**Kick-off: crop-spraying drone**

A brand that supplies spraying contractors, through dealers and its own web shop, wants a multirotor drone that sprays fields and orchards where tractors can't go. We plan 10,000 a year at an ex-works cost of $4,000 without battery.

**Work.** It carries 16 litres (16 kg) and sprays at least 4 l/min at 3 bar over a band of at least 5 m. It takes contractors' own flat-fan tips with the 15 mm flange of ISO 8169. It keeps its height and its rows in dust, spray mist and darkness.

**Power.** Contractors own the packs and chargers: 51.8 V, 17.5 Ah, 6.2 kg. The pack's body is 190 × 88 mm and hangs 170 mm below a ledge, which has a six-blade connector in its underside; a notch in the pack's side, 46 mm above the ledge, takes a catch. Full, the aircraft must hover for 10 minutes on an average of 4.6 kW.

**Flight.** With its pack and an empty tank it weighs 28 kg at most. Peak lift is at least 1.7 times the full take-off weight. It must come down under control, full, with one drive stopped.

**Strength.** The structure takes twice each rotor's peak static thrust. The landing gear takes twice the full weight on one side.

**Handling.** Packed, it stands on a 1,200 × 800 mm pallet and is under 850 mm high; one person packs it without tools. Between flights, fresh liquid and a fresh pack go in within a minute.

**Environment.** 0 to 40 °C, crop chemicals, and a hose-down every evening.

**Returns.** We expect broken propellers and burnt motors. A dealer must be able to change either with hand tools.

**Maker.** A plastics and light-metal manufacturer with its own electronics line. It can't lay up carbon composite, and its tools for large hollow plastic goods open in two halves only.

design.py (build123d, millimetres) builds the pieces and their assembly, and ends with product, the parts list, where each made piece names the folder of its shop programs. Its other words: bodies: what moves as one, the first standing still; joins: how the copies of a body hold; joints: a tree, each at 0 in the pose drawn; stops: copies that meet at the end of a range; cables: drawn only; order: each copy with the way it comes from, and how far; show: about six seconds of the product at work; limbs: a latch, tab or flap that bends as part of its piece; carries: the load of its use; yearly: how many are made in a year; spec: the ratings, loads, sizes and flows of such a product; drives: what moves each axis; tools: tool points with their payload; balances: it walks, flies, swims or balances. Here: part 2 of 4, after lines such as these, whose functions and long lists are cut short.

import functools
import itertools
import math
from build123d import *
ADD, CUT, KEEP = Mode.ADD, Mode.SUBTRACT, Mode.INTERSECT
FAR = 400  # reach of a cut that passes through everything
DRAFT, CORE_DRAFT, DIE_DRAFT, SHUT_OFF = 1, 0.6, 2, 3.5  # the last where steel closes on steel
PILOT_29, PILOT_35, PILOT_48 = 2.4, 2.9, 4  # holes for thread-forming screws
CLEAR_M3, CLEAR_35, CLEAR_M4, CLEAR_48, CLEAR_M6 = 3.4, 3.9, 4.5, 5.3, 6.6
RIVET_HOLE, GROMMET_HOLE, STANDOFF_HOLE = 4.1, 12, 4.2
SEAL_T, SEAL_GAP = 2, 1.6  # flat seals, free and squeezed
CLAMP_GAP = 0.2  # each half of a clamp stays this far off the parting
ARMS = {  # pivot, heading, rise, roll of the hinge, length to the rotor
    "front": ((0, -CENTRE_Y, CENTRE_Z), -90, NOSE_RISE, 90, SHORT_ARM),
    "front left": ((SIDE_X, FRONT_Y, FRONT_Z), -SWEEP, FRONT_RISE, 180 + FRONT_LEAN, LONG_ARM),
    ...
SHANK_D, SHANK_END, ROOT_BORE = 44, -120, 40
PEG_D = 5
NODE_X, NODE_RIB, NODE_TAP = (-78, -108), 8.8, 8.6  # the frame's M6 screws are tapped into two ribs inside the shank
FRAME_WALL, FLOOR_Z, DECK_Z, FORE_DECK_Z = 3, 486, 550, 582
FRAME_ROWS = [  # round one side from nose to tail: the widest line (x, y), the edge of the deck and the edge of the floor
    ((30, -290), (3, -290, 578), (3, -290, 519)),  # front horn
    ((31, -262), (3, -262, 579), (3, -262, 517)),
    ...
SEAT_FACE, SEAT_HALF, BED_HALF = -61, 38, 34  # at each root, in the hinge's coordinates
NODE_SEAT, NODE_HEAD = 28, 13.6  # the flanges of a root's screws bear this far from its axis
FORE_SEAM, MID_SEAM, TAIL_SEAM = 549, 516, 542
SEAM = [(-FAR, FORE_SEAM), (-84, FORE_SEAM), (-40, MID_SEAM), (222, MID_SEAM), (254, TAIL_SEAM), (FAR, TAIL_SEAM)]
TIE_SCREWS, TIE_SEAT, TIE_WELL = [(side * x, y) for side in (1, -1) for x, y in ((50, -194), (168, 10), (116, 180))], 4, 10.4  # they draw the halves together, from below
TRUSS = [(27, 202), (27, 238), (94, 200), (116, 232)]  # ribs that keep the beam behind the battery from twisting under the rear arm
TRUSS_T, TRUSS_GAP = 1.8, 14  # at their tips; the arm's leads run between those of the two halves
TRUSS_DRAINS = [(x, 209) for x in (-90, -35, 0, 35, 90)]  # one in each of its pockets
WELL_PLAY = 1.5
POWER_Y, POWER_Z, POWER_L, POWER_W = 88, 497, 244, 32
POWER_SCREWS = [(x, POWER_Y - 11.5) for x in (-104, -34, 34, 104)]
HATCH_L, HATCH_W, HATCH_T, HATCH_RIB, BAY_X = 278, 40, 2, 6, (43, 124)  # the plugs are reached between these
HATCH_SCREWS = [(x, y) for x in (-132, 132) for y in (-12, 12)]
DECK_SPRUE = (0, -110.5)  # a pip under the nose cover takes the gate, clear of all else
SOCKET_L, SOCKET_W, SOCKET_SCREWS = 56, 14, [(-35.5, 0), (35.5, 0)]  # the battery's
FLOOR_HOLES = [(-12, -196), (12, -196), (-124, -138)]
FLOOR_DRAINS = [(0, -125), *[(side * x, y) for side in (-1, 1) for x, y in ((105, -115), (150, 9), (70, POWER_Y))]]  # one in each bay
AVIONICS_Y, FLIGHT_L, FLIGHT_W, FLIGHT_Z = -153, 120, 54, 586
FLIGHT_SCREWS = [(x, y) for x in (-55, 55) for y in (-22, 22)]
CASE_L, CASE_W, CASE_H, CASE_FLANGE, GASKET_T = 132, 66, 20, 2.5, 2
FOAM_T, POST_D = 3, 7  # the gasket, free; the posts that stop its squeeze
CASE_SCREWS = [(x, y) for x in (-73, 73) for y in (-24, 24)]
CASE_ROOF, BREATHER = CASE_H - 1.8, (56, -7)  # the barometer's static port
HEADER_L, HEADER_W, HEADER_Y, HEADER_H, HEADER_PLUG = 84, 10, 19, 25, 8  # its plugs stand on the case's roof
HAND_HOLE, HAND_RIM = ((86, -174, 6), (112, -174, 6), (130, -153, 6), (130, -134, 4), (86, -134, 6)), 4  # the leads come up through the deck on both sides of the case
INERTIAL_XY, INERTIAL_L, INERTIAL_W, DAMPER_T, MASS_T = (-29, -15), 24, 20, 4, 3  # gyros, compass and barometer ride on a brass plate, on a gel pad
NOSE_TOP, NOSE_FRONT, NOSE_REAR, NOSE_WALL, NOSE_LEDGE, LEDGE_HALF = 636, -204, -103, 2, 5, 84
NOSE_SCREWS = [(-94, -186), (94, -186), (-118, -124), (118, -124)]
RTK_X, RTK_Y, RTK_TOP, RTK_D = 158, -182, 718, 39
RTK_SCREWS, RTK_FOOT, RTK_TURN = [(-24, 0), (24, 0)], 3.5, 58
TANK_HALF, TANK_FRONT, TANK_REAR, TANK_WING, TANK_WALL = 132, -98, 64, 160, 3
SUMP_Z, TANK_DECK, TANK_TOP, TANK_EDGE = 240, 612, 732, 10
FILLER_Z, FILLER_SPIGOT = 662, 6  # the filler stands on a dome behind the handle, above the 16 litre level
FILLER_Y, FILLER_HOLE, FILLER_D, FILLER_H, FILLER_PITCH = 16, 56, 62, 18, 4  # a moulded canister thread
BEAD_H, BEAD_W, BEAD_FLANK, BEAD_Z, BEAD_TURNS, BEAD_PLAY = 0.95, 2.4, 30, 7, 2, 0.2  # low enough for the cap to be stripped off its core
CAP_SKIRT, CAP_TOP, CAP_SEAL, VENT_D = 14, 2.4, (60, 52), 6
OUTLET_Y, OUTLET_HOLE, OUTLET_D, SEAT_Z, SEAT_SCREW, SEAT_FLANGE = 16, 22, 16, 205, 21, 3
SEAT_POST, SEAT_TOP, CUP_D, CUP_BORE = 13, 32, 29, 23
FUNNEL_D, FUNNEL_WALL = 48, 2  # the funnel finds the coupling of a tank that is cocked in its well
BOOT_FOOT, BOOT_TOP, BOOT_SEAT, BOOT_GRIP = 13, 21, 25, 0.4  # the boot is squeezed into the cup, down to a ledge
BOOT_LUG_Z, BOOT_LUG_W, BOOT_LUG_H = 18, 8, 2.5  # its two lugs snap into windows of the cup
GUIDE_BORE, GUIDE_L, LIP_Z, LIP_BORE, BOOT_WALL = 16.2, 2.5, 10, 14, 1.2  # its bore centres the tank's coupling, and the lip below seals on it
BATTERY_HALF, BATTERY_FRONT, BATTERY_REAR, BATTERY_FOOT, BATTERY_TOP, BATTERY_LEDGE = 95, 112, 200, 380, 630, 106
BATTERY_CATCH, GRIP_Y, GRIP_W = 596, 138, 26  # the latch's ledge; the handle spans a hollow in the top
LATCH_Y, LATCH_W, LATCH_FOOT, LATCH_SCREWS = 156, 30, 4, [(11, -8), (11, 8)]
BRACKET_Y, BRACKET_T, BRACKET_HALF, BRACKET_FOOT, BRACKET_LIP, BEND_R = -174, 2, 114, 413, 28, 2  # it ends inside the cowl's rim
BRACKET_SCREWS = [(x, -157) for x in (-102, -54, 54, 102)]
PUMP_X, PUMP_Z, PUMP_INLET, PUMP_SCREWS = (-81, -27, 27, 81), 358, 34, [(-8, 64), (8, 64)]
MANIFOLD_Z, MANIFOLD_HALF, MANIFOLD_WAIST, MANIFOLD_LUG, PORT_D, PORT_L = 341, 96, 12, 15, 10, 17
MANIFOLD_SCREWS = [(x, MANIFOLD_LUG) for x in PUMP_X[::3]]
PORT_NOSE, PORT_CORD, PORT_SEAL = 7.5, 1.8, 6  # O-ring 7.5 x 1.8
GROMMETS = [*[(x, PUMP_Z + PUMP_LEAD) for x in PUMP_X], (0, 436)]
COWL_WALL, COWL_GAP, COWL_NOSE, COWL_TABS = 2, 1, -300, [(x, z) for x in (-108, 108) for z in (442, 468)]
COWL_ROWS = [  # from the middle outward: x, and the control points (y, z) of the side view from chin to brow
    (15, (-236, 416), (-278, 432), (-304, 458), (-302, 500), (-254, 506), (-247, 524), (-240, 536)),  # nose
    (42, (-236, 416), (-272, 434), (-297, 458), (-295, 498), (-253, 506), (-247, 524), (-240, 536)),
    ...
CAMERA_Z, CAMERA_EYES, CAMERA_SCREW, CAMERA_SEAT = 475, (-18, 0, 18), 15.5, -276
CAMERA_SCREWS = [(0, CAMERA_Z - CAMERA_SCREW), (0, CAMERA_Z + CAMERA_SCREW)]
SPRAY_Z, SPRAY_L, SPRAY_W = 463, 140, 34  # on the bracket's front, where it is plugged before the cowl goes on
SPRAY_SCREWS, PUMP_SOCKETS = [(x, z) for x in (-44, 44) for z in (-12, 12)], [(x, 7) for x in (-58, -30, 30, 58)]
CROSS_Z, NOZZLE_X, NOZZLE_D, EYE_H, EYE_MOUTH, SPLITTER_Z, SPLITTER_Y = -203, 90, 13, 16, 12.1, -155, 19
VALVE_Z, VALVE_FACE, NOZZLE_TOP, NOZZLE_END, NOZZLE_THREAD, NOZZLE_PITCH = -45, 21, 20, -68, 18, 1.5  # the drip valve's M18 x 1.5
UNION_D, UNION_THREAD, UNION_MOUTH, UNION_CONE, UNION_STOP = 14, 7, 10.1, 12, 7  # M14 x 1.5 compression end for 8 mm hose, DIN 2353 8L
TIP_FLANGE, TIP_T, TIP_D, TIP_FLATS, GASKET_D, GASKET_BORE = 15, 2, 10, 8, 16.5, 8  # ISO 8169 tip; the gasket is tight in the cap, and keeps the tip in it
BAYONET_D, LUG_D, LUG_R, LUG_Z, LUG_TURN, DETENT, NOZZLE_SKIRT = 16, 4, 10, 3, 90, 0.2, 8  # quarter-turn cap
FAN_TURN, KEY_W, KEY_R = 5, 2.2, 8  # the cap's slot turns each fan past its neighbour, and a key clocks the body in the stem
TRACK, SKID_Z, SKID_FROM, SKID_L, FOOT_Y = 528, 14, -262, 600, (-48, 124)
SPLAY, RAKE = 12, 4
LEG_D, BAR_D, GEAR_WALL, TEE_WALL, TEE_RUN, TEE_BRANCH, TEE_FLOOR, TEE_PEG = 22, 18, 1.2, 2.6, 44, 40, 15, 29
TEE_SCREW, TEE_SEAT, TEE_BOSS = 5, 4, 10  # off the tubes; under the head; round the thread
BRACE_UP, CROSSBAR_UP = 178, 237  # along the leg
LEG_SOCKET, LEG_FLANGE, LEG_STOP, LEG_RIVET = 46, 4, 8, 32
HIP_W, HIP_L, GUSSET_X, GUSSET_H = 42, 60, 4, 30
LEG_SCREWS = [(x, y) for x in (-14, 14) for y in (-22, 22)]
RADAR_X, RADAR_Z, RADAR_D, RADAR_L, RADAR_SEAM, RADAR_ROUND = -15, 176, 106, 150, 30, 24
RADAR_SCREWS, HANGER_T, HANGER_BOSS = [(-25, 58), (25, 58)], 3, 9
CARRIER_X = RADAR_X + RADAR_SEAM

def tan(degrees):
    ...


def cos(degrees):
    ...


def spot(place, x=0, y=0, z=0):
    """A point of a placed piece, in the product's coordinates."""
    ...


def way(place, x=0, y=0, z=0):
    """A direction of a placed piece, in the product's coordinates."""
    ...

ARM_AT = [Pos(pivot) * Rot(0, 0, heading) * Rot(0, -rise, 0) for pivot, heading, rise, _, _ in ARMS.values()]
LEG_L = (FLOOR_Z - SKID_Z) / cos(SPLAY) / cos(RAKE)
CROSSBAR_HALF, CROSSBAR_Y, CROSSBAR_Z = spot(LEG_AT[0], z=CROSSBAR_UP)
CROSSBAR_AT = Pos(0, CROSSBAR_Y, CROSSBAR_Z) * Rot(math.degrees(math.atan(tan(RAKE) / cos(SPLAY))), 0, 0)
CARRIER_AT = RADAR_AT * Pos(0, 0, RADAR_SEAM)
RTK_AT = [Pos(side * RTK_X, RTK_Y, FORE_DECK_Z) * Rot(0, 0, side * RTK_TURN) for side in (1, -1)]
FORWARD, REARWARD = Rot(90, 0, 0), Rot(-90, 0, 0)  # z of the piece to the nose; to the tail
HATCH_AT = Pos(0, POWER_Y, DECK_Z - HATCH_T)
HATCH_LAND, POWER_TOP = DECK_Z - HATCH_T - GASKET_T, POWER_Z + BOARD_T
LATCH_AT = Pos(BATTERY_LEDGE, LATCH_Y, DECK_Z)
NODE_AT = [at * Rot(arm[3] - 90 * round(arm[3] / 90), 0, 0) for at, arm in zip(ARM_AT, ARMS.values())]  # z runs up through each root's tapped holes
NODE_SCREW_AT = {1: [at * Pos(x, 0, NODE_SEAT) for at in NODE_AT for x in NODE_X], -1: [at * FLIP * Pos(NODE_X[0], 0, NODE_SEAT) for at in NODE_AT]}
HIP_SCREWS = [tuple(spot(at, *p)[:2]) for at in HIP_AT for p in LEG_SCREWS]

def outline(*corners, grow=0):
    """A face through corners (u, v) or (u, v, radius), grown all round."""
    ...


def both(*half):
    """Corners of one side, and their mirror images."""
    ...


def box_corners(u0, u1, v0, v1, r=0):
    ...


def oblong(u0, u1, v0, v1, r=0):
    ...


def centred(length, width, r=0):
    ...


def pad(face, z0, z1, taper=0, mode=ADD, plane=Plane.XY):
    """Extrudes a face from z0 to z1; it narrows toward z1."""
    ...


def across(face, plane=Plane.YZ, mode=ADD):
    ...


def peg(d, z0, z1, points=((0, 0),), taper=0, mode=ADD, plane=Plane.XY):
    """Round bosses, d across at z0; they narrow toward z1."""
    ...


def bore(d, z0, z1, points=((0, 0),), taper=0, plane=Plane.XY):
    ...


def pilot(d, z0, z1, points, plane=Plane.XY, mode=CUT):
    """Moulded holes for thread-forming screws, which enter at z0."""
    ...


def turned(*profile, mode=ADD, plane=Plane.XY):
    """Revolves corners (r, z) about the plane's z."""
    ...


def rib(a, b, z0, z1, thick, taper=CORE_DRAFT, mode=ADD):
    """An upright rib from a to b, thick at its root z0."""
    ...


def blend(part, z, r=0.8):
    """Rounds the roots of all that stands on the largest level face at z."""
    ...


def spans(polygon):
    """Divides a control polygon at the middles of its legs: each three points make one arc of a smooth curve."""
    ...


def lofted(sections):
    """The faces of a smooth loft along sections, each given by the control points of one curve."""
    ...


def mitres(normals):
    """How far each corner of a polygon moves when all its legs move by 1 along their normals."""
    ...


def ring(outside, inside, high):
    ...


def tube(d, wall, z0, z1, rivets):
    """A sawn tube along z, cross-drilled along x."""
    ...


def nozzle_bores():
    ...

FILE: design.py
def make_nozzle_body():
    r, thread, eye = NOZZLE_D / 2, NOZZLE_THREAD / 2, EYE_H / 2 + 0.1
    valve = Plane.YZ.shift_origin((0, 0, VALVE_Z))
    with BuildPart() as body:
        turned((0, NOZZLE_TOP), (UNION_D / 2 - 1, NOZZLE_TOP), (UNION_D / 2, NOZZLE_TOP - 1), (UNION_D / 2, eye + 2), (r + 1.5, eye + 2),
               (r + 1.5, eye), (r, eye), (r, -eye), (r + 1.5, -eye), (r + 1.5, -eye - 2), (r, -eye - 5),
               (r, NOZZLE_END + 10), (BAYONET_D / 2, NOZZLE_END + 8), (BAYONET_D / 2, NOZZLE_END + 0.5), (BAYONET_D / 2 - 0.5, NOZZLE_END), (0, NOZZLE_END))
        for side in (-1, 1):
            peg(LUG_D, side * (BAYONET_D / 2 - 1), side * LUG_R, [(0, NOZZLE_END + LUG_Z)], plane=Plane.XZ)
        pad(centred(2 * KEY_R - 0.2, KEY_W), -eye, eye)
        turned((0, 0), (5.5, 0), (thread, 6), (thread, VALVE_FACE - 1), (thread - 1, VALVE_FACE), (0, VALVE_FACE), plane=valve)
        nozzle_bores()
        turned((0, 0), (1.4, 0), (1.6, VALVE_FACE - 1), (3, VALVE_FACE - 1), (3.2, 7), (6.4, 7), (6.6, VALVE_FACE), (0, VALVE_FACE), mode=CUT, plane=valve)  # chamber and seat of the drip valve
        bore(2.8, 8, 0, [(0, 4.9)], CORE_DRAFT, valve)
    return body.part


def tip_section(play=0):
    with BuildSketch() as sketch:
        Circle(TIP_D / 2 + play)
        Rectangle(2 * TIP_D, TIP_FLATS + 2 * play, mode=KEEP)
    return sketch.face()


def lug_ways(start, end, z0, z1, mode=CUT, lean=CORE_DRAFT, spread=0):
    """The room that both lugs sweep between two angles; it widens toward z1, inward and at its ends by their lean."""
    with BuildSketch() as sector:
        Circle(2 * LUG_R)
        Circle(BAYONET_D / 2 - 0.1 - spread, mode=CUT)
        add(outline((0, 0), *[spot(Rot(0, 0, a), 3 * LUG_R)[:2] for a in (start, (start + end) / 2, end)], grow=spread), mode=KEEP)
    with BuildPart() as ways:
        for side in (90, 270):
            pad(Rot(0, 0, side) * sector.face(), z1, z0, lean)
        peg(2 * LUG_R + 1.1, z1, z0, taper=CORE_DRAFT, mode=KEEP)
    add(ways.solids(), mode=mode)


CAP_FLOOR, LEDGE_Z, LUG_HALF = -SEAL_GAP - TIP_T, LUG_Z + LUG_D / 2, 16  # the last in degrees


def lug_tracks(mode=CUT):
    """Cored from below: the lugs ride under a ledge, and the gasket lifts them into a notch at its end."""
    lug_ways(-LUG_HALF, LUG_TURN + LUG_HALF, LEDGE_Z - DETENT, CAP_FLOOR - 2, mode, SHUT_OFF, 0.55)
    lug_ways(-LUG_HALF, LUG_HALF / 2, LEDGE_Z, CAP_FLOOR - 2, mode, SHUT_OFF, 0.55)


def make_nozzle_cap():
    r, outside = BAYONET_D / 2 + 0.15, LUG_R + 2
    with BuildPart() as cap:
        turned((r + 0.6, NOZZLE_SKIRT), (outside + 0.2, NOZZLE_SKIRT), (outside, CAP_FLOOR - 2, 0.6), (0, CAP_FLOOR - 2), (0, CAP_FLOOR), (r, CAP_FLOOR), (r + 0.12, NOZZLE_SKIRT - 0.5))
        for side in (-1, 1):
            pad(oblong(-1.2, 1.2, side * (outside - 1), side * (outside + 4), 0.8), NOZZLE_SKIRT, CAP_FLOOR, DRAFT)  # wings
        lug_tracks()
        lug_ways(LUG_TURN - LUG_HALF, LUG_TURN + LUG_HALF, LEDGE_Z - DETENT, NOZZLE_SKIRT)
        pad(Rot(0, 0, FAN_TURN) * tip_section(0.1), CAP_FLOOR, CAP_FLOOR - 2, mode=CUT)
    return cap.part


def make_nozzle_gasket():
    return ring(GASKET_D, GASKET_BORE, SEAL_T)


# Frame

def seam_z(y):
    (y0, z0), (y1, z1) = next(leg for leg in zip(SEAM, SEAM[1:]) if y <= leg[1][0])
    return z0 + (z1 - z0) * (y - y0) / (y1 - y0)


def frame_rim(wall=0):
    """The control polygon of the widest line, set in by a wall."""
    rim = [Vector(row[0]) for row in FRAME_ROWS]
    inward = mitres([Vector(0, 0, 1).cross(b - a).normalized() for a, b in zip(rim, rim[1:])])
    return [at + step * wall for at, step in zip(rim, [Vector(-1, 0), *inward[1:-1], Vector(-1, 0)])]


def frame_sections(side, wall):
    """Quarter ovals that start a little past the parting and run out into the deck (1) or the floor (-1)."""
    edge = [Vector(row[side]) for row in FRAME_ROWS]
    upward = mitres([Vector(0, a.Z - b.Z, abs(b.Y - a.Y)).normalized() for a, b in zip(edge, edge[1:])])
    sections = []
    for foot, leaning, at, step in zip(frame_rim(wall), frame_rim(wall + 0.4), edge, [Vector(0, 0, 1), *upward[1:-1], Vector(0, 0, 1)]):
        start, end = Vector(foot.X, foot.Y, seam_z(foot.Y) - side * 6), at - step * side * wall
        sections.append([start, Vector(leaning.X, leaning.Y, (start.Z + end.Z) / 2), Vector((start.X + end.X) / 2, (start.Y + end.Y) / 2, end.Z), end])
    return sections


def opposite(points):
    return [Vector(-p.X, p.Y, p.Z) for p in points]


def bridge(*curves):
    """The flat face between a run of curves and its mirror image."""
    ties = [Edge.make_line(p, *opposite([p])) for p in (curves[0][0], curves[-1][-1])]
    return Face(Wire([*[Edge.make_bezier(*c) for curve in curves for c in (curve, opposite(curve))], *ties]))


def frame_hull(side, wall):
    """Both lofted flanks, closed across by the deck or floor, by the parting and at the ends."""
    sections = frame_sections(side, wall)
    faces = [*lofted(sections), *lofted([opposite(s) for s in sections]), bridge(sections[0]), bridge(sections[-1])]
    for end in (0, -1):
        for level, curves in itertools.groupby(spans([s[end] for s in sections]), key=lambda curve: max(abs(p.Z - curve[0].Z) for p in curve) < 1e-6):
            faces += [bridge(*curves)] if level else [Face.make_bezier_surface([c, opposite(c)]) for c in curves]
    return Solid(Shell(faces)).fix()


def frame_wells(grow=0):
    """The openings for tank and battery."""
    sizes = ((TANK_HALF, TANK_FRONT, TANK_REAR, TANK_EDGE, WELL_PLAY + grow), (BATTERY_HALF, BATTERY_FRONT, BATTERY_REAR, 8, 0.5 + grow))
    return [oblong(-half - play, half + play, front - play, rear + play, r + play) for half, front, rear, r, play in sizes]


def horn_ends(grow=0):
    """What is cut off each horn, square to its arm."""
    return [Pos(*pivot[:2]) * Rot(0, 0, heading) * oblong(SEAT_FACE - grow, 0, -SEAT_HALF, SEAT_HALF) for pivot, heading, *_ in ARMS.values()]


def beyond_seam(side, shift):
    """All that lies on the other half's side of the frame's parting."""
    with BuildPart() as space:
        across(outline(*[(y, z + side * shift) for y, z in SEAM], (FAR, MID_SEAM - side * 200), (-FAR, MID_SEAM - side * 200)))
    return space.part


@functools.cache
def frame_body(side, wall=0):
    """The upper (1) or lower (-1) half as a solid that runs on past the parting, with the wells for tank and battery."""
    skin, depth = Plane((0, 0, FORE_DECK_Z + 4 if side > 0 else FLOOR_Z - 4), x_dir=(-side, 0, 0), z_dir=(0, 0, -side)), 78
    grow = wall + depth * tan(CORE_DRAFT)
    with BuildPart() as wells:
        for opening in frame_wells(grow):
            pad(opening, 0, depth, CORE_DRAFT, plane=skin)
    with BuildPart() as ends:
        for end in horn_ends(grow - 0.4):
            pad(end, 0, depth, CORE_DRAFT, plane=skin)
    with BuildPart() as body:
        add(frame_hull(side, wall))
        add(wells.solids(), mode=CUT)
        if wall == FRAME_WALL:
            fillet([e for e in body.edges(Select.NEW) if all(side * (v.Z - seam_z(v.Y)) > 0 for v in e.vertices())], wall / 2)
        add(ends.solids(), mode=CUT)
        if side > 0:
            peg(RTK_D + 1 - 2 * wall, FORE_DECK_Z - wall, FORE_SEAM + 4, [spot(at)[:2] for at in RTK_AT], -DRAFT)  # plinths of the antennas
    return body.part


@functools.cache
def root_seats(side):
    """The beds of the six roots, open toward the other half."""
    with BuildPart() as seat:
        with BuildSketch(Plane.YZ.offset(SHANK_END - 1)):
            Circle(SHANK_D / 2)
            add(outline(*both((SHANK_D / 2 - 0.03, side), (SHANK_D / 2 + 1.2, -side * 24))))
        extrude(amount=SEAT_FACE + 8 - SHANK_END)
    return [at * seat.part for at in ARM_AT]


def slant(at):
    """The angle of a screw's axis to the pull of the frame's moulds."""
    return math.degrees(math.acos(abs(way(at, z=1)[2])))


def node_cone(at, d, z0, z1):
    """A cone about one of the roots' screws, d across at its seat; it widens toward z1, enough to leave the mould."""
    flare = math.copysign(tan(slant(at) + DRAFT), z1)
    with BuildPart() as cone:
        turned((0, z0), (d / 2 + z0 * flare, z0), (d / 2 + z1 * flare, z1), (0, z1), plane=Plane(at))
    return cone.part


def node_reach(at, side):
    """From a screw's seat to beyond the skin."""
    return 17 if side > 0 else spot(at)[2] - FLOOR_Z + 6


def screw_seats(side, grow=0):
    """The recesses for the heads of the screws in one half"""
    seats = [node_cone(at, NODE_HEAD + 0.6 + 2 * grow, -grow, node_reach(at, side)) for at in NODE_SCREW_AT[side]]
    if side < 0:
        with BuildPart() as wells:
            for x, y in TIE_SCREWS:
                peg(TIE_WELL + 2 * grow, seam_z(y) - TIE_SEAT + grow, FLOOR_Z - 1, [(x, y)], -CORE_DRAFT)
        seats += wells.solids()
    return seats


def screw_holes(side):
    """Each is cored along the pull, wide enough for its screw's slant"""
    grip = NODE_SEAT - SHANK_D / 2
    with BuildPart() as holes:
        for at in NODE_SCREW_AT[side]:
            x, y, z = spot(at, z=-grip / 2)
            peg(round(CLEAR_M6 + grip * tan(slant(at)) * 0.7, 1), z - side * grip, z + side * grip, [(x, y)], CORE_DRAFT)
        for x, y in TIE_SCREWS:
            if side > 0:
                pilot(PILOT_48, seam_z(y) - CLAMP_GAP, (FORE_DECK_Z if y < TANK_FRONT else DECK_Z - 2) - FRAME_WALL, [(x, y)], mode=ADD)
            else:
                peg(CLEAR_48, seam_z(y), seam_z(y) - TIE_SEAT, [(x, y)], CORE_DRAFT)
    return holes.solids()


def frame_ribs(side):
    """The ribs that bed the roots, low ones that stiffen deck and floor, and the rear beam's truss"""
    fore, middle = (FORE_DECK_Z, DECK_Z) if side > 0 else (FLOOR_Z, FLOOR_Z)
    with BuildPart() as low:
        for a, b, z, high in (((CASE_SCREWS[-1][0], -226), (CASE_SCREWS[-1][0], TANK_FRONT), fore, 11), *[((TANK_HALF, y), (200, y), middle, 9) for y in (-20, 38)]):
            rib(a, b, z, z - side * high, 2)
        for a, b in zip(TRUSS, TRUSS[1:]):
            rib(a, b, MID_SEAM + side * TRUSS_GAP / 2, fore, TRUSS_T, -CORE_DRAFT)
        mirror(about=Plane.YZ)
        for at in NODE_AT:  # a spine from screw to screw
            a, b = (spot(at, x, 0, side * SHANK_D / 2) for x in NODE_X)
            rib(a[:2], b[:2], a[2] - 5 * side, a[2] + 50 * side, 1.8, -CORE_DRAFT)
    with BuildPart() as beds:
        for x in NODE_X:
            rib((x, -BED_HALF), (x, BED_HALF), -3 * side, 65 * side, 4.4, -CORE_DRAFT)  # broad, against crushing; the rear ones just clear the leg screws' holes
        across(outline(*both((BED_HALF - 3, -3 * side), (BED_HALF, 65 * side))), mode=KEEP)
    return [*low.solids(), *[Pos(x, y, seam_z(y)) * Rot(0, 0, heading) * beds.part for (x, y, _), heading, *_ in ARMS.values()]]


def frame_bosses(side):
    """Round the screws of the roots and of the seam"""
    with BuildPart() as towers:
        for x, y in TIE_SCREWS:
            peg(9.6 if side > 0 else TIE_WELL + 4.4, seam_z(y) - side, FORE_DECK_Z if side > 0 else FLOOR_Z, [(x, y)], -CORE_DRAFT)
    return [*towers.solids(), *[node_cone(at, NODE_HEAD + 5, -9, node_reach(at, side)) for at in NODE_SCREW_AT[side]]]


def on_deck(points):
    return [(x, AVIONICS_Y + y) for x, y in points]


def hand_holes(grow=0):
    return [outline(*[(side * x, y, r) for x, y, r in HAND_HOLE], grow=grow) for side in (-1, 1)]


def make_upper_frame():
    covers = NOSE_SCREWS + on_deck(CASE_SCREWS) + [tuple(spot(at, *p)[:2]) for at in RTK_AT for p in RTK_SCREWS]
    lids = [tuple(spot(at, *p)[:2]) for at, points in ((LATCH_AT, LATCH_SCREWS), (HATCH_AT, HATCH_SCREWS)) for p in points]
    with BuildPart() as bosses:
        peg(8, FORE_DECK_Z, FORE_DECK_Z - 13, covers, DRAFT)
        peg(6.6, FORE_DECK_Z, FORE_DECK_Z - 7, on_deck(FLIGHT_SCREWS), DRAFT)  # they keep the holes under the case blind
        peg(8, DECK_Z, DECK_Z - 14, lids, DRAFT)
        pad(Pos(0, POWER_Y) * centred(HATCH_L + 6, HATCH_W + 4), DECK_Z, HATCH_LAND - 2.5, DRAFT)
    with BuildPart() as room:
        add(frame_body(1, FRAME_WALL))
        add([*frame_ribs(1), *frame_bosses(1), *bosses.solids()], mode=CUT)
    with BuildPart() as holes:
        pilot(PILOT_29, FLIGHT_Z, FORE_DECK_Z - 5, on_deck(FLIGHT_SCREWS), mode=ADD)
        pilot(PILOT_35, FORE_DECK_Z - 13, FORE_DECK_Z + GASKET_T, covers, mode=ADD)
        pilot(PILOT_35, DECK_Z - 14, DECK_Z, lids, mode=ADD)
        for opening in hand_holes():
            pad(opening, FORE_DECK_Z + HAND_RIM, FORE_DECK_Z - FRAME_WALL, DRAFT)
        pad(Pos(0, POWER_Y) * centred(2 * BAY_X[1], POWER_W, 3), HATCH_LAND - 3, DECK_Z)  # the power board and the arms' plugs are reached here
        pad(Pos(0, POWER_Y) * centred(HATCH_L + 1, HATCH_W + 0.4, 4), HATCH_LAND, DECK_Z, -DRAFT)
        for at in RTK_AT:
            peg(10, -FRAME_WALL, 0, plane=Plane(at))  # passes a coaxial plug
    with BuildPart() as lands:  # the halves meet on these, and leave the sealant its gap
        for x, y in TIE_SCREWS:
            peg(9, seam_z(y) + CLAMP_GAP, seam_z(y) - CLAMP_GAP, [(x, y)])
    with BuildPart() as frame:
        add(frame_body(1))
        peg(POST_D, FORE_DECK_Z, FLIGHT_Z, on_deck(FLIGHT_SCREWS), DRAFT)
        peg(POST_D, FORE_DECK_Z, FORE_DECK_Z + GASKET_T, on_deck(CASE_SCREWS), DRAFT)
        peg(4.6, FORE_DECK_Z, FLIGHT_Z, [(0, AVIONICS_Y), DECK_SPRUE], DRAFT)  # the first steadies the board
        for at in RTK_AT:
            pad(centred(2 * RTK_SCREWS[1][0] + 10, 10, 4.5), 0, -14, -DRAFT, plane=Plane(at))
        for rim in hand_holes(2):
            pad(rim, FORE_DECK_Z, FORE_DECK_Z + HAND_RIM, DRAFT)  # turns water off the opening
        add([room.part, beyond_seam(1, CLAMP_GAP)], mode=CUT)
        add(lands.solids())
        add([*root_seats(1), *holes.solids(), *screw_seats(1), *screw_holes(1)], mode=CUT)
    return frame.part


def make_lower_frame():
    with BuildPart() as bosses:
        peg(10.4, FLOOR_Z, FLOOR_Z + 16, HIP_SCREWS, DRAFT)
        peg(8, FLOOR_Z, FLOOR_Z + 13, BRACKET_SCREWS, DRAFT)
        peg(7, FLOOR_Z, POWER_Z, POWER_SCREWS, DRAFT)
    with BuildPart() as room:
        add(frame_body(-1, FRAME_WALL))
        add([*frame_ribs(-1), *frame_bosses(-1), *bosses.solids()], mode=CUT)
    with BuildPart() as holes:
        pilot(PILOT_48, FLOOR_Z + 16, FLOOR_Z, HIP_SCREWS, mode=ADD)
        pilot(PILOT_35, FLOOR_Z + 13, FLOOR_Z, BRACKET_SCREWS, mode=ADD)
        pilot(PILOT_29, POWER_Z, FLOOR_Z + 2, POWER_SCREWS, mode=ADD)
        peg(GROMMET_HOLE, FLOOR_Z, FLOOR_Z + FRAME_WALL, FLOOR_HOLES)
        peg(GROMMET_HOLE + 6, FLOOR_Z + BRACKET_T, FLOOR_Z + FRAME_WALL, FLOOR_HOLES)
        peg(6, FLOOR_Z, FLOOR_Z + FRAME_WALL, FLOOR_DRAINS)
        peg(4, FLOOR_Z, FLOOR_Z + 2 * FRAME_WALL, TRUSS_DRAINS)
    with BuildPart() as pegs:  # each enters the fourth hole of a root, and holds it in place for its screws
        for at in NODE_AT:
            x, y, z = spot(at, NODE_X[1], 0, 1.3 - SHANK_D / 2)
            peg(round((PEG_D - 0.15 - 2.6 * tan(slant(at))) * cos(slant(at)), 1), z + 1.3, FLOOR_Z, [(x, y)], -CORE_DRAFT)
        add(frame_hull(-1, FRAME_WALL / 2), mode=KEEP)
    with BuildPart() as frame:
        add(frame_body(-1))
        add([room.part, beyond_seam(-1, CLAMP_GAP)], mode=CUT)
        add([*root_seats(-1), *holes.solids(), *screw_seats(-1), *screw_holes(-1)], mode=CUT)
        add(pegs.part)
    return frame.part


def make_seam_seal():
    """A bead of sealant between the halves, round the rim and both wells"""
    with BuildSketch() as beads:
        for inset, mode in ((1.4, ADD), (FRAME_WALL + 0.2, CUT)):
            with BuildSketch(mode=mode):
                plan = bridge(*spans(frame_rim(inset)))
                add(plan if plan.normal_at().Z > 0 else -plan)
                add(frame_wells(inset - 0.6) + horn_ends(inset - 0.6), mode=CUT)
    with BuildPart() as seal:
        pad(beads.sketch, FLOOR_Z, FORE_DECK_Z)
        add([beyond_seam(1, -CLAMP_GAP), beyond_seam(-1, -CLAMP_GAP), *root_seats(1)], mode=CUT)
    return seal.part


def make_power_hatch():
    with BuildPart() as hatch:
        pad(centred(HATCH_L, HATCH_W, 4), HATCH_T, 0, DIE_DRAFT)
        peg(POST_D, 0, -GASKET_T, HATCH_SCREWS + SOCKET_SCREWS, DRAFT)  # they stop the gasket's squeeze
        for side in (-1, 1):
            for y in (2 - POWER_W / 2, POWER_W / 2 - 2):
                rib((side * (BAY_X[0] + 2), y), (side * (BAY_X[1] - 2), y), 0, -HATCH_RIB, 1.4)
        pad(centred(SOCKET_L + 0.6, SOCKET_W + 0.6, 2), 0, HATCH_T, mode=CUT)
        bore(CLEAR_35 + 0.1, HATCH_T, -GASKET_T, HATCH_SCREWS, CORE_DRAFT)
        bore(CLEAR_M3, HATCH_T, -GASKET_T, SOCKET_SCREWS, CORE_DRAFT)
        bore(6.72, HATCH_T, 0, SOCKET_SCREWS, 45)  # countersunk, under the battery's ledge
    return hatch.part


def foam_gasket(size, windows, posts=()):
    with BuildPart() as gasket:  # closed-cell foam
        pad(centred(*size), 0, FOAM_T)
        for window in windows:
            pad(outline(*window), 0, FOAM_T, mode=CUT)
        if posts:
            bore(POST_D + 0.2, 0, FOAM_T, posts)
    return gasket.part

HATCH_GASKET = ((HATCH_L, HATCH_W, 4), [box_corners(-SOCKET_L / 2, SOCKET_L / 2, -SOCKET_W / 2, SOCKET_W / 2, 2), box_corners(*BAY_X, -POWER_W / 2, POWER_W / 2, 3),
                                        box_corners(-BAY_X[1], -BAY_X[0], -POWER_W / 2, POWER_W / 2, 3)], HATCH_SCREWS + SOCKET_SCREWS)


def make_hatch_gasket():
    return foam_gasket(*HATCH_GASKET)


@functools.cache
def nose_body(wall=0):
    with BuildPart() as body:
        pad(outline(*both((102, NOSE_FRONT, 30), (168, -124, 16), (160, NOSE_REAR, 15)), grow=-wall), FORE_DECK_Z, NOSE_TOP + 4, 4)
        across(outline((-220, 560), (-90, 560), (-90, NOSE_TOP), (-146, NOSE_TOP, 70), (-220, 600), grow=-wall), mode=KEEP)
        fillet([e for e in body.edges() if e.bounding_box().min.Z > FORE_DECK_Z + 2], 9 - wall)
    return body.part


def make_nose_cover():
    with BuildPart() as room:
        add(nose_body(NOSE_WALL))
        peg(11.6, FORE_DECK_Z, NOSE_TOP, NOSE_SCREWS, -DRAFT, CUT)
        fillet([e for e in room.edges(Select.NEW) if e.bounding_box().min.Z > FORE_DECK_Z + NOSE_WALL], NOSE_WALL / 2)
    with BuildPart() as cover:
        add(nose_body())
        pad(oblong(-LEDGE_HALF, LEDGE_HALF, NOSE_FRONT - NOSE_LEDGE, NOSE_FRONT + NOSE_LEDGE, 4), FORE_DECK_Z, FORE_DECK_Z + 2.4, 10)
        fillet(cover.edges(Select.NEW), NOSE_WALL / 2)
        pad(oblong(-9, 9, NOSE_REAR - 1.5, NOSE_REAR + 0.3), FORE_DECK_Z, FORE_DECK_Z + 2.4, CORE_DRAFT)  # a land for the gate, facing the tank
        add(room.part, mode=CUT)
        bore(8, FORE_DECK_Z + NOSE_WALL, NOSE_TOP + 1, NOSE_SCREWS, -DRAFT)
        bore(CLEAR_35, FORE_DECK_Z, FORE_DECK_Z + NOSE_WALL, NOSE_SCREWS)
    return cover.part


CASE_RIM = (CASE_L + 30, CASE_W + 8, 8)
CASE_MOUTH = (CASE_L - 4, CASE_W - 4, 4)


def make_avionics_case():
    with BuildPart() as case:
        pad(centred(CASE_L, CASE_W, 6), 0, CASE_H, DIE_DRAFT)
        fillet(case.edges().group_by(Axis.Z)[-1], 3)
        pad(centred(*CASE_RIM), 0, CASE_FLANGE, DIE_DRAFT)
        for y in range(-21, 8, 7):
            pad(oblong(-48, 48, y - 1.2, y + 1.2, 1), CASE_H - 0.5, CASE_H + 3, 4)
        blend(case, CASE_H)
        blend(case, CASE_FLANGE)
        pad(centred(*CASE_MOUTH), 0, CASE_ROOF, DIE_DRAFT, CUT)
        fillet(case.edges().filter_by_position(Axis.Z, CASE_ROOF - 0.01, CASE_ROOF + 0.01), 1.2)
        pad(Pos(0, HEADER_Y) * centred(HEADER_L + 1, HEADER_W + 1, 2), CASE_ROOF, CASE_H, DIE_DRAFT, CUT)
        bore(3, CASE_ROOF, CASE_H, [BREATHER], 3)
        bore(CLEAR_35 + 0.3, 0, CASE_FLANGE, CASE_SCREWS, 3)
    return case.part


AVIONICS_GASKET = (CASE_RIM, [box_corners(-CASE_MOUTH[0] / 2, CASE_MOUTH[0] / 2, -CASE_MOUTH[1] / 2, CASE_MOUTH[1] / 2, 4)], CASE_SCREWS)
HEADER_FLANGE = (HEADER_L + 8, HEADER_W + 8, 4)
HEADER_GASKET = (HEADER_FLANGE, [box_corners(-HEADER_L / 2, HEADER_L / 2, -HEADER_W / 2, HEADER_W / 2, 2)])


def make_avionics_gasket():
    return foam_gasket(*AVIONICS_GASKET)


def make_header_gasket():
    return foam_gasket(*HEADER_GASKET)


def make_inertial_mass():
    with BuildPart() as mass:
        pad(centred(INERTIAL_L, INERTIAL_W, 2), 0, MASS_T)
    return mass.part


def make_antenna_shell():
    high, r = RTK_TOP - FORE_DECK_Z, RTK_D / 2
    with BuildPart() as shell:
        turned((0, 0), (r, 0), (r - 0.6, 56), (r - 1.8, 62), (r - 2.6, high, 5), (0, high))
        pad(centred(2 * RTK_SCREWS[1][0] + 9, 14, 5), 0, RTK_FOOT, DRAFT)
        turned((0, 0), (r - 2, 0), (r - 2.6, 56), (r - 3.8, 62), (r - 4.6, high - 2, 3), (0, high - 2), mode=CUT)
        bore(CLEAR_35, 0, RTK_FOOT, RTK_SCREWS, -DRAFT)
    return shell.part


LATCH_HOOK, LATCH_BITE, LATCH_SWING = BATTERY_CATCH - DECK_Z + 0.2, 4.5, 8
LATCH_RAKE = 15  # hook and lip are undercut, so that a pull on the battery draws the latch in


def make_battery_latch(machined=True):
    profile = outline((0.6, 0), (22, 0), (22, LATCH_FOOT), (3.4, LATCH_FOOT, 2), (3.4, LATCH_HOOK + 4.6, 1), (0.8, LATCH_HOOK + 4.6, 0.6), (7, LATCH_HOOK + 16),
                      (4.5, LATCH_HOOK + 17), (-LATCH_BITE, LATCH_HOOK + 1.5), (-LATCH_BITE, LATCH_HOOK), (0.6, LATCH_HOOK + (LATCH_BITE + 0.6) * tan(LATCH_RAKE)))
    with BuildPart() as latch:
        for side in (-1, 1):
            pad(profile, 0, side * LATCH_W / 2, CORE_DRAFT, plane=Plane.XZ)
        if machined:
            bore(CLEAR_35, -1, LATCH_FOOT + 1, LATCH_SCREWS)
    return latch.part


# Tank

def tank_front_view(wing, wall):
    return outline(*both((20, 225), (TANK_HALF, 256, 30), (TANK_HALF, wing, 2), (TANK_WING, wing, 14), (TANK_WING, 630, 16), (124, 646, 10), (94, 750)), grow=-wall)


@functools.cache
def tank_body(wall=0):
    wings = ((-120, FORE_DECK_Z + 4), (-82, FORE_DECK_Z + 4), (-44, DECK_Z), (90, DECK_Z))  # their undersides follow the deck
    with BuildPart() as dome:
        pad(outline(*both((102, -70), (102, -7, 14), (24, TANK_REAR + 26)), grow=-wall), TANK_DECK - 30, FILLER_Z - wall)
        fillet([e for e in dome.edges().group_by(Axis.Z)[-1] if abs(e.center().X) > 20], TANK_EDGE + 2 - wall)
        split(bisect_by=Plane.XZ.offset(wall - TANK_REAR))
    with BuildPart() as body:
        loft([Plane.XZ.offset(-y - 0.4 * wall) * tank_front_view(z, wall) for y, z in wings], ruled=True)
        across(outline((TANK_FRONT, 262, 24), (-44, 259, 20), (-16, SUMP_Z, 24), (TANK_REAR, SUMP_Z, 22), (TANK_REAR, TANK_DECK), (-24, TANK_DECK, 6),
                       (-27, TANK_TOP, 18), (-82, TANK_TOP, 18), (TANK_FRONT, 640, 60), grow=-wall), mode=KEEP)
        flanks = [e for f in body.faces() if f.bounding_box().min.X < 0 < f.bounding_box().max.X for e in f.edges() if abs(e.center().X) > 20]
        add(dome.part)
        fillet(body.edges(Select.NEW), 4 + wall)
        back = body.faces().sort_by(Axis.Y)[-1]
        fillet(flanks + [e for e in back.edges() if e.center().Z > TANK_DECK - 5], TANK_EDGE - wall)
        across(outline(*both((56, 682, 11), (56, 706, 11)), grow=wall), Plane.XZ, CUT)  # hand hole
        fillet([e for e in body.edges() if abs(e.center().X) < 62 and 674 < e.center().Z < 712 and e.bounding_box().size.Y < 15], 7 - wall)
    return body.part


def make_tank(machined=True):
    with BuildPart() as tank:
        add(tank_body())
        add(tank_body(TANK_WALL), mode=CUT)
        if machined:
            bore(FILLER_HOLE, FILLER_Z - 6, FILLER_Z + 1, [(0, FILLER_Y)])
            bore(OUTLET_HOLE, SUMP_Z - 1, SUMP_Z + 6, [(0, OUTLET_Y)])
    return tank.part


def filler_thread(root, side, z):
    """The turns of a thread that stands outward (1) or inward (-1) on a wall, and rises from z."""
    section = [(root + side * h, z + up * (BEAD_W / 2 - h * tan(BEAD_FLANK))) for h, up in ((-0.4, -1), (BEAD_H - 0.1, -1), (BEAD_H, 0), (BEAD_H - 0.1, 1), (-0.4, 1))]
    with BuildPart() as bead:
        with BuildLine():
            Helix(FILLER_PITCH, BEAD_TURNS * FILLER_PITCH, root, (0, 0, z))
        sweep(Plane.XZ * outline(*section), is_frenet=True)
    return bead.part


def make_filler_neck():
    r, spigot = FILLER_D / 2, FILLER_HOLE / 2 - 0.1
    with BuildPart() as neck:  # spin-welded to the tank, whose mould cannot form it behind the handle
        turned((spigot - 2.4, -FILLER_SPIGOT), (spigot - 0.2, -FILLER_SPIGOT), (spigot, 0), (r + 2, 0), (r + 2, 2.2), (r - BEAD_H, 2.6), (r - BEAD_H, FILLER_H - 1.3), (r - 1.5, FILLER_H - 0.8), (r - 1.6, FILLER_H),
               (r - 3.6, FILLER_H), (r - 3.9, 2.4, 1), (spigot - 2.2, 2.4))
        add(Rot(0, 0, 90) * filler_thread(r - BEAD_H, 1, BEAD_Z))
    return neck.part


def make_tank_cap():
    r = FILLER_D / 2
    under = BEAD_W - (BEAD_H + BEAD_PLAY) * tan(BEAD_FLANK) + 0.02  # the gasket lifts its thread against the neck's
    with BuildPart() as cap:
        turned((0, -CAP_SKIRT), (r + 2.5, -CAP_SKIRT), (r + 2.2, CAP_TOP, 2), (0, CAP_TOP))
        peg(3, -CAP_SKIRT, 0, [tuple(spot(Rot(0, 0, a), r + 2.1)[:2]) for a in range(15, 360, 30)], DIE_DRAFT)  # grip
        turned((0, -CAP_SKIRT), (r + BEAD_PLAY + 0.03, -CAP_SKIRT), (r + BEAD_PLAY - 0.1, -SEAL_T - 0.4), (r - 1.15, -SEAL_T), (r - 1.2, 0), (0, 0), mode=CUT)
        add(Rot(0, 0, 270) * filler_thread(r + BEAD_PLAY, -1, BEAD_Z + FILLER_PITCH / 2 - under - FILLER_H - SEAL_GAP))
        bore(VENT_D, 0, CAP_TOP)
    return cap.part


def make_cap_gasket():
    return ring(*CAP_SEAL, SEAL_T)


def seat_cup(mode=CUT):
    """The post in the middle lifts the poppet of the tank's coupling."""
    turned((0, SEAT_POST), (1.5, SEAT_POST), (1.9, -6.5), (CUP_BORE / 2 - 0.25, -6.5, 2), (CUP_BORE / 2, BOOT_FOOT), (BOOT_SEAT / 2 - 0.1, BOOT_FOOT), (BOOT_SEAT / 2, BOOT_TOP),
           (FUNNEL_D / 2, SEAT_TOP), (0, SEAT_TOP), mode=mode)


def boot_lug(play=0):
    return Pos(0, BOOT_LUG_Z) * centred(BOOT_LUG_W + play, BOOT_LUG_H + play, 0.8)


def make_valve_seat():
    r, rim, back = CUP_D / 2, FUNNEL_D / 2 + FUNNEL_WALL / 2, CARRIER_X - SEAT_FLANGE
    with BuildPart() as flange:
        pad(outline((SEAT_SCREW + 6, -7, 6), (SEAT_SCREW + 6, 7, 6), (0, 10, 20), (-SEAT_SCREW - 6, 7, 6), (-SEAT_SCREW - 6, -7, 6), (0, -10, 20)), CARRIER_X, CARRIER_X - 4, plane=Plane.YZ)
        pad(outline((CARRIER_X, 0), (CARRIER_X - 0.3, -30), (back + 0.15, -30), (back - 0.15, 0), (back + 0.15, 30), (CARRIER_X - 0.3, 30)), -20, 20, mode=KEEP)  # draft
    with BuildPart() as seat:
        turned((0, -9.4), (r, -8.8, 4), (r, BOOT_TOP, 2), (rim, SEAT_TOP - FUNNEL_WALL), (rim, SEAT_TOP), (0, SEAT_TOP))
        turned((0, 0), (4.8, 0), (4.8, -33), (5.4, -33.1), (4.3, -42), (0, -42), plane=Plane.YZ)  # barb for hose 12 x 9
        add(flange.part)
        seat_cup()
        for side in (-1, 1):
            pad(boot_lug(0.2), side * CUP_BORE / 2, side * (r + 0.1), -DRAFT, CUT, Plane.XZ)
        bore(6.8, -42, -4, taper=CORE_DRAFT, plane=Plane.YZ)
        bore(CLEAR_35, CARRIER_X, CARRIER_X - 4, [(-SEAT_SCREW, 0), (SEAT_SCREW, 0)], plane=Plane.YZ)
    return seat.part


def make_seat_boot():
    r, guide, lip = (BOOT_SEAT + BOOT_GRIP) / 2, GUIDE_BORE / 2, LIP_BORE / 2
    with BuildPart() as lugs:
        add(Pos(0, 0, BOOT_FOOT) * ring(CUP_D - 1, CUP_BORE, BOOT_TOP - BOOT_FOOT))
        across(boot_lug(), Plane.XZ, KEEP)
    with BuildPart() as boot:
        turned((lip, LIP_Z), (lip + BOOT_WALL, LIP_Z), (guide + BOOT_WALL, BOOT_FOOT, 0.5), (r - 0.1, BOOT_FOOT), (r, BOOT_TOP), (r - 0.25, BOOT_TOP),
               (guide, BOOT_FOOT + GUIDE_L), (guide, BOOT_FOOT))
        add(lugs.solids())
    return boot.part


# Spray module

BRACKET_CORNERS = both((BRACKET_HALF - 20, BRACKET_FOOT, 8), (BRACKET_HALF, BRACKET_FOOT + 22, 8))
BRACKET_HOLES = [(CLEAR_M4, [(x + u, PUMP_Z + v) for x in PUMP_X for u, v in PUMP_SCREWS]), (CLEAR_35, COWL_TABS), (GROMMET_HOLE, GROMMETS),
                 (STANDOFF_HOLE, [(x, SPRAY_Z + z) for x, z in SPRAY_SCREWS])]


def make_pump_bracket():
    back, under = BRACKET_Y + BRACKET_T, FLOOR_Z - BRACKET_T
    with BuildPart() as bracket:
        across(outline((BRACKET_Y, BRACKET_FOOT), (back, BRACKET_FOOT), (back, under, BEND_R), (BRACKET_Y + BRACKET_LIP, under), (BRACKET_Y + BRACKET_LIP, FLOOR_Z), (BRACKET_Y, FLOOR_Z, BEND_R + BRACKET_T)))
        across(outline(*BRACKET_CORNERS[:2], *both((BRACKET_HALF, FLOOR_Z + 1)), *BRACKET_CORNERS[2:]), Plane.XZ, KEEP)
        for d, points in BRACKET_HOLES:
            bore(d, -back, -BRACKET_Y, points, plane=Plane.XZ)
        bore(CLEAR_35, under, FLOOR_Z, BRACKET_SCREWS)
    return bracket.part


def manifold_bore(mode):
    turned((0, -MANIFOLD_HALF), (6.5, -MANIFOLD_HALF), (5.5, MANIFOLD_WAIST), (6.5, MANIFOLD_HALF), (0, MANIFOLD_HALF), mode=mode, plane=Plane.YZ)


def make_manifold():
    ports = ((Plane.XY, [(x, 0) for x in PUMP_X]), (Plane.XZ, [(0, 0)]))  # up to the pumps; forward to the meter
    with BuildPart() as manifold:
        turned((0, -MANIFOLD_HALF), (8.8, -MANIFOLD_HALF), (8, -12), (8, 12), (8.8, MANIFOLD_HALF), (0, MANIFOLD_HALF), plane=Plane.YZ)
        for plane, points in ports:
            peg(PORT_D + 4.6, 0, PORT_L, points, CORE_DRAFT, plane=plane)
        peg(9, 0, PORT_L, MANIFOLD_SCREWS, CORE_DRAFT)
        for x, y in MANIFOLD_SCREWS:
            rib((x, PORT_D / 2 + 1), (x, y), 0, PORT_L, 2.4)
        manifold_bore(CUT)
        for plane, points in ports:
            bore(PORT_D + 0.45, PORT_L, PORT_L - PORT_SEAL - 1.2, points, CORE_DRAFT, plane)
            bore(PORT_NOSE + 0.7, PORT_L, 0, points, CORE_DRAFT, plane)
        bore(CLEAR_M4, 0, PORT_L, MANIFOLD_SCREWS, -CORE_DRAFT)
    return manifold.part


def make_manifold_plug():
    with BuildPart() as plug:
        turned((0, 0), (4.4, 0), (4.6, -5), (6.35, -5), (6.48, 0), (8.8, 0), (8.7, 2), (0, 2))
    return plug.part


def cowl_net(wall):
    """The control points of the skin, set in by a wall. Each row starts and ends behind the rim, and the flanks close in toward the nose."""
    back, net = BRACKET_Y + 4, []
    for x, *side in [(-x, *side) for x, *side in COWL_ROWS[::-1]] + COWL_ROWS:
        (y0, z0), (y1, z1) = side[0], side[-1]
        side = [(back, z0 - (back - y0) * tan(3)), *side, (back, z1 + (back - y1) * tan(3))]
        net.append([Vector(x * (1 - (back - y) * tan(3) / COWL_ROWS[-1][0]), y, z) for y, z in side])

    def set_in(i, j):
        at = net[i][j]
        normals = [((net[i + a][j] - at) * a).cross((net[i][j + b] - at) * b).normalized() for a in (-1, 1) for b in (-1, 1) if 0 <= i + a < len(net) and 0 <= j + b < len(net[i])]
        mean = sum(normals, Vector()) / len(normals)
        moved = at - mean * (wall / mean.dot(mean))
        return moved + (leg := net[i][j + (1 if j == 0 else -1)] - at) * ((back - moved.Y) / leg.Y) if at.Y == back else moved

    return [[set_in(i, j) for j in range(len(row))] for i, row in enumerate(net)]


@functools.cache
def cowl_body(wall=0):
    """Two round cheeks and a nose; it runs on past the rim."""
    net = cowl_net(wall)
    faces = [face for band in zip(*map(spans, net)) for face in lofted(band)]
    ties = [Edge.make_line(row[0], row[-1]) for row in (net[0], net[-1])]
    faces += [Face(Wire([tie, *[Edge.make_bezier(*arc) for arc in spans(row)]])) for tie, row in zip(ties, (net[0], net[-1]))]
    faces.append(Face(Wire([*ties, *[Edge.make_bezier(*arc) for end in (0, -1) for arc in spans([row[end] for row in net])]])))
    return Solid(Shell(faces)).fix()


def cowl_opening():
    """The room behind the rim, and that which the frame and its front horn take."""
    with BuildPart() as space:
        across(outline((BRACKET_Y, 300), (BRACKET_Y, FLOOR_Z - 3), (-197, FLOOR_Z - 1.6), (-216, FORE_SEAM), (-216, 700), (-60, 700), (-60, 300)))
    return [space.part, frame_hull(-1, -COWL_GAP)]


def make_cowl():
    with BuildPart() as room:
        add(cowl_body(COWL_WALL))
        bore(6, -CAMERA_SEAT, -COWL_NOSE, CAMERA_SCREWS, -DRAFT, Plane.XZ)
    with BuildPart() as cowl:
        add(cowl_body())
        for x, z in COWL_TABS:
            pad(oblong(x * 0.85, x * 1.06, z - 6.5, z + 6.5, 5), -BRACKET_Y, 2.4 - BRACKET_Y, DIE_DRAFT, plane=Plane.XZ)
        peg(7.6, -BRACKET_Y, 12 - BRACKET_Y, COWL_TABS, DRAFT, plane=Plane.XZ)
        add(room.part, mode=CUT)
        add(cowl_opening(), mode=CUT)
        pilot(PILOT_35, 12 - BRACKET_Y, -BRACKET_Y, COWL_TABS, Plane.XZ)
        pilot(PILOT_29, -CAMERA_SEAT, 17 - CAMERA_SEAT, CAMERA_SCREWS, Plane.XZ)
        bore(14.3, 4 - COWL_NOSE, -12 - COWL_NOSE, [(x, CAMERA_Z) for x in CAMERA_EYES], -CORE_DRAFT, Plane.XZ)
    return cowl.part


# Landing gear

def tee_screws(run, branch, lean):
    """Both crotches of a tee, as (x, z)."""
    z = run / 2 + TEE_SCREW
    return [(z * tan(lean) + side * (branch / 2 + TEE_SCREW) / cos(lean), z) for side in (-1, 1)]


def tee_beds(run, branch, lean, mode):
    peg(run, -TEE_RUN / 2 - 4, TEE_RUN / 2 + 4, mode=mode, plane=Plane.YZ)
    turned((0, 0), (branch / 2 - 3, 0), (branch / 2 - 1.2, TEE_FLOOR - 0.3), (branch / 2, TEE_FLOOR), (branch / 2, TEE_BRANCH + 4), (0, TEE_BRANCH + 4), mode=mode, plane=Plane.XY.rotated((0, lean, 0)))


def tee_half(run, branch, lean, side):
    """The clamp (1, on +y) or its cap (-1). The run lies along x; the branch points up z and leans toward +x."""
    spur, screws = Plane.XY.rotated((0, lean, 0)), tee_screws(run, branch, lean)
    boss = -side * (TEE_BOSS if side > 0 else TEE_SEAT)
    with BuildPart() as half:
        turned((0, -TEE_RUN / 2 - 2), (run / 2 + TEE_WALL, -TEE_RUN / 2, 1), (max(run, branch) / 2 + TEE_WALL + 0.4, 0, 30), (run / 2 + TEE_WALL, TEE_RUN / 2, 1), (0, TEE_RUN / 2 + 2), plane=Plane.YZ)
        turned((0, 0), (branch / 2, 0), (branch / 2 + TEE_WALL, TEE_FLOOR + 1), (branch / 2 + TEE_WALL, TEE_BRANCH, 1), (0, TEE_BRANCH + 2), plane=spur)
        peg(9, 0, boss, screws, DRAFT, plane=Plane.XZ)
        mouth = [spot(spur.location, end * (branch / 2 + TEE_WALL + 1), 0, TEE_BRANCH - 1.5)[::2] for end in (1, -1)]
        pad(outline((1 - TEE_RUN / 2, run / 2), (TEE_RUN / 2 - 1, run / 2), (screws[1][0] + 5.5, screws[1][1] + 1, 4), *mouth, (screws[0][0] - 5.5, screws[0][1] + 1, 4)),
            0, -side * TEE_WALL, DRAFT, plane=Plane.XZ)  # gussets
        split(bisect_by=Plane.XZ.offset(-side * CLAMP_GAP), keep=Keep.BOTTOM if side > 0 else Keep.TOP)
        tee_beds(run, branch, lean, CUT)
        peg(RIVET_HOLE - 0.1, -side * (branch / 2 + 1), -side * (branch / 2 - 2), [spot(spur.location, z=TEE_PEG)[::2]], DIE_DRAFT, plane=Plane.XZ)  # enters the branch's tube
        if side > 0:
            pilot(PILOT_35, boss - 4, 0, screws, Plane.XZ)
        else:
            bore(CLEAR_35, 0, boss, screws, -DRAFT, Plane.XZ)
            bore(7.2, boss, 16, screws, -DRAFT, Plane.XZ)
    return half.part


CROSSBAR_LEAN = math.degrees(math.asin(math.sin(math.radians(SPLAY)) * cos(RAKE)))
SKID_TEE, BRACE_TEE, CROSSBAR_TEE = (BAR_D, LEG_D, -RAKE), (LEG_D, BAR_D, -RAKE), (LEG_D, BAR_D, CROSSBAR_LEAN)


def make_skid_clamp():
    return tee_half(*SKID_TEE, 1)


def make_skid_clamp_cap():
    return tee_half(*SKID_TEE, -1)


def make_brace_clamp():
    return tee_half(*BRACE_TEE, 1)


def make_brace_clamp_cap():
    return tee_half(*BRACE_TEE, -1)


def make_crossbar_clamp():
    with BuildPart() as clamp:
        add(tee_half(*CROSSBAR_TEE, 1))
        peg(RIVET_HOLE - 0.3, -LEG_D / 2 - 1, 2 - LEG_D / 2, taper=DIE_DRAFT, plane=Plane.XZ)  # enters the leg, and sets the height of the tank's seat
    return clamp.part


def make_crossbar_clamp_cap():
    return tee_half(*CROSSBAR_TEE, -1)


def hip_plane(side):
    """The frame's floor, seen from the top of a leg."""
    return Plane((Rot(0, -side * SPLAY, 0) * Rot(RAKE, 0, 0)).inverse())


@functools.cache
def make_left_leg_socket(machined=True):
    floor = hip_plane(1)
    with BuildPart() as gussets:
        for x in (-GUSSET_X, GUSSET_X):
            rib((x, -HIP_L / 2), (x, HIP_L / 2), 4, -GUSSET_H, 2.5)
        across(outline(*both((HIP_L / 2 - 1.5, 4), (HIP_L / 2 - 2, -6), (LEG_D / 2, -GUSSET_H))), mode=KEEP)
    with BuildPart() as socket:
        pad(centred(HIP_W, HIP_L, 7), 10, -16, DRAFT)
        split(bisect_by=floor.offset(-LEG_FLANGE), keep=Keep.TOP)
        peg(LEG_D + 7.4, 10, -LEG_SOCKET, taper=DRAFT)
        fillet(socket.faces().filter_by(floor).sort_by(SortBy.AREA)[-1].inner_wires()[0].edges(), 2)
        add(gussets.part)
        split(bisect_by=floor, keep=Keep.BOTTOM)
        bore(LEG_D + 0.1, -LEG_STOP, -LEG_SOCKET, taper=-CORE_DRAFT)
        bore(LEG_D - 2.6, -LEG_STOP, 12, taper=-4)
        if machined:
            bore(CLEAR_48, -LEG_FLANGE - 1, 1, LEG_SCREWS, plane=floor)
            bore(RIVET_HOLE, 0, LEG_D, [(0, -LEG_RIVET)], plane=Plane.YZ)
    return socket.part


def make_right_leg_socket(machined=True):
    with BuildPart() as socket:
        mirror(make_left_leg_socket(machined), Plane.YZ)
    return socket.part


LEG_TUBE = (LEG_D, GEAR_WALL, TEE_FLOOR, round(LEG_L - LEG_STOP, 1), (TEE_PEG, LEG_L - LEG_RIVET))
SKID_TUBE = (BAR_D, GEAR_WALL, 0, SKID_L, ())
STANCE = FOOT_Y[1] - FOOT_Y[0]
BRACE_TUBE = (BAR_D, GEAR_WALL, TEE_FLOOR, STANCE - TEE_FLOOR, (TEE_PEG, STANCE - TEE_PEG))
CARRIER_RING, CARRIER_RIVET = 32, 22
CROSSBAR_TUBE = (BAR_D, GEAR_WALL, TEE_FLOOR - CROSSBAR_HALF, CROSSBAR_HALF - TEE_FLOOR, (TEE_PEG - CROSSBAR_HALF, CARRIER_X + CARRIER_RIVET, CROSSBAR_HALF - TEE_PEG))


def make_leg():
    return tube(*LEG_TUBE)


def make_front_leg():
    with BuildPart() as leg:
        add(make_leg())
        bore(RIVET_HOLE, -LEG_D, LEG_D, [(0, CROSSBAR_UP)], plane=Plane.XZ)  # for the crossbar clamp's peg
    return leg.part


def make_skid():
    return tube(*SKID_TUBE)


def make_brace():
    return tube(*BRACE_TUBE)


def make_crossbar():
    return tube(*CROSSBAR_TUBE)


def make_skid_cap():
    with BuildPart() as cap:
        turned((0, 0), (BAR_D / 2 - 0.45, 0), (BAR_D / 2 - 0.2, 22.5), (BAR_D / 2 + 0.5, 24), (SKID_Z, 24), (SKID_Z - 0.1, 20), (SKID_Z - 1.5, -3, 5), (0, -3))
    return cap.part


# Radar

CARRIER_BAR, CARRIER_SEAT = (0, CROSSBAR_Z - RADAR_Z), (OUTLET_Y - CROSSBAR_Y, SEAT_Z - RADAR_Z)
CARRIER_SEAT_SCREWS = [(CARRIER_SEAT[0] + x, CARRIER_SEAT[1]) for x in (-SEAT_SCREW, SEAT_SCREW)]
CARRIER_CORNERS = ((-36, 42, 4), (-15, 54.5, 30), (15, 54.5, 30), (42, 38, 30), (54, 16, 6), (110, 16, 6), (110, 42, 6), (62, 44, 20), (32, 68, 20), (0, 76, 20), (-33, 67, 8))  # it arches over the drum


def make_radar_carrier(machined=True):
    with BuildPart() as pocket:
        pad(outline(*CARRIER_CORNERS, grow=-2.5), 10, 3, DRAFT)
        fillet(pocket.edges().group_by(Axis.Z)[0], 1.2)
    with BuildPart() as carrier:
        pad(outline(*CARRIER_CORNERS), 0, 10, DRAFT)
        add(pocket.part, mode=CUT)
        peg(BAR_D + 7, 0, CARRIER_RING, [CARRIER_BAR], CORE_DRAFT)
        peg(8, 0, 11, CARRIER_SEAT_SCREWS, DRAFT)
        bore(BAR_D + 0.1, 0, CARRIER_RING, [CARRIER_BAR], -CORE_DRAFT)
        bore(CLEAR_M4, 3, 0, RADAR_SCREWS)
        pilot(PILOT_35, 11, 0, CARRIER_SEAT_SCREWS)
        if machined:
            bore(RIVET_HOLE, 0, BAR_D, [(CARRIER_X + CARRIER_RIVET, 0)], plane=Plane(CARRIER_AT.inverse() * CROSSBAR_AT * FORWARD))
    return carrier.part


def dome_radius(z, wall=0):
    return RADAR_D / 2 - wall - (z - RADAR_SEAM) * tan(DRAFT)
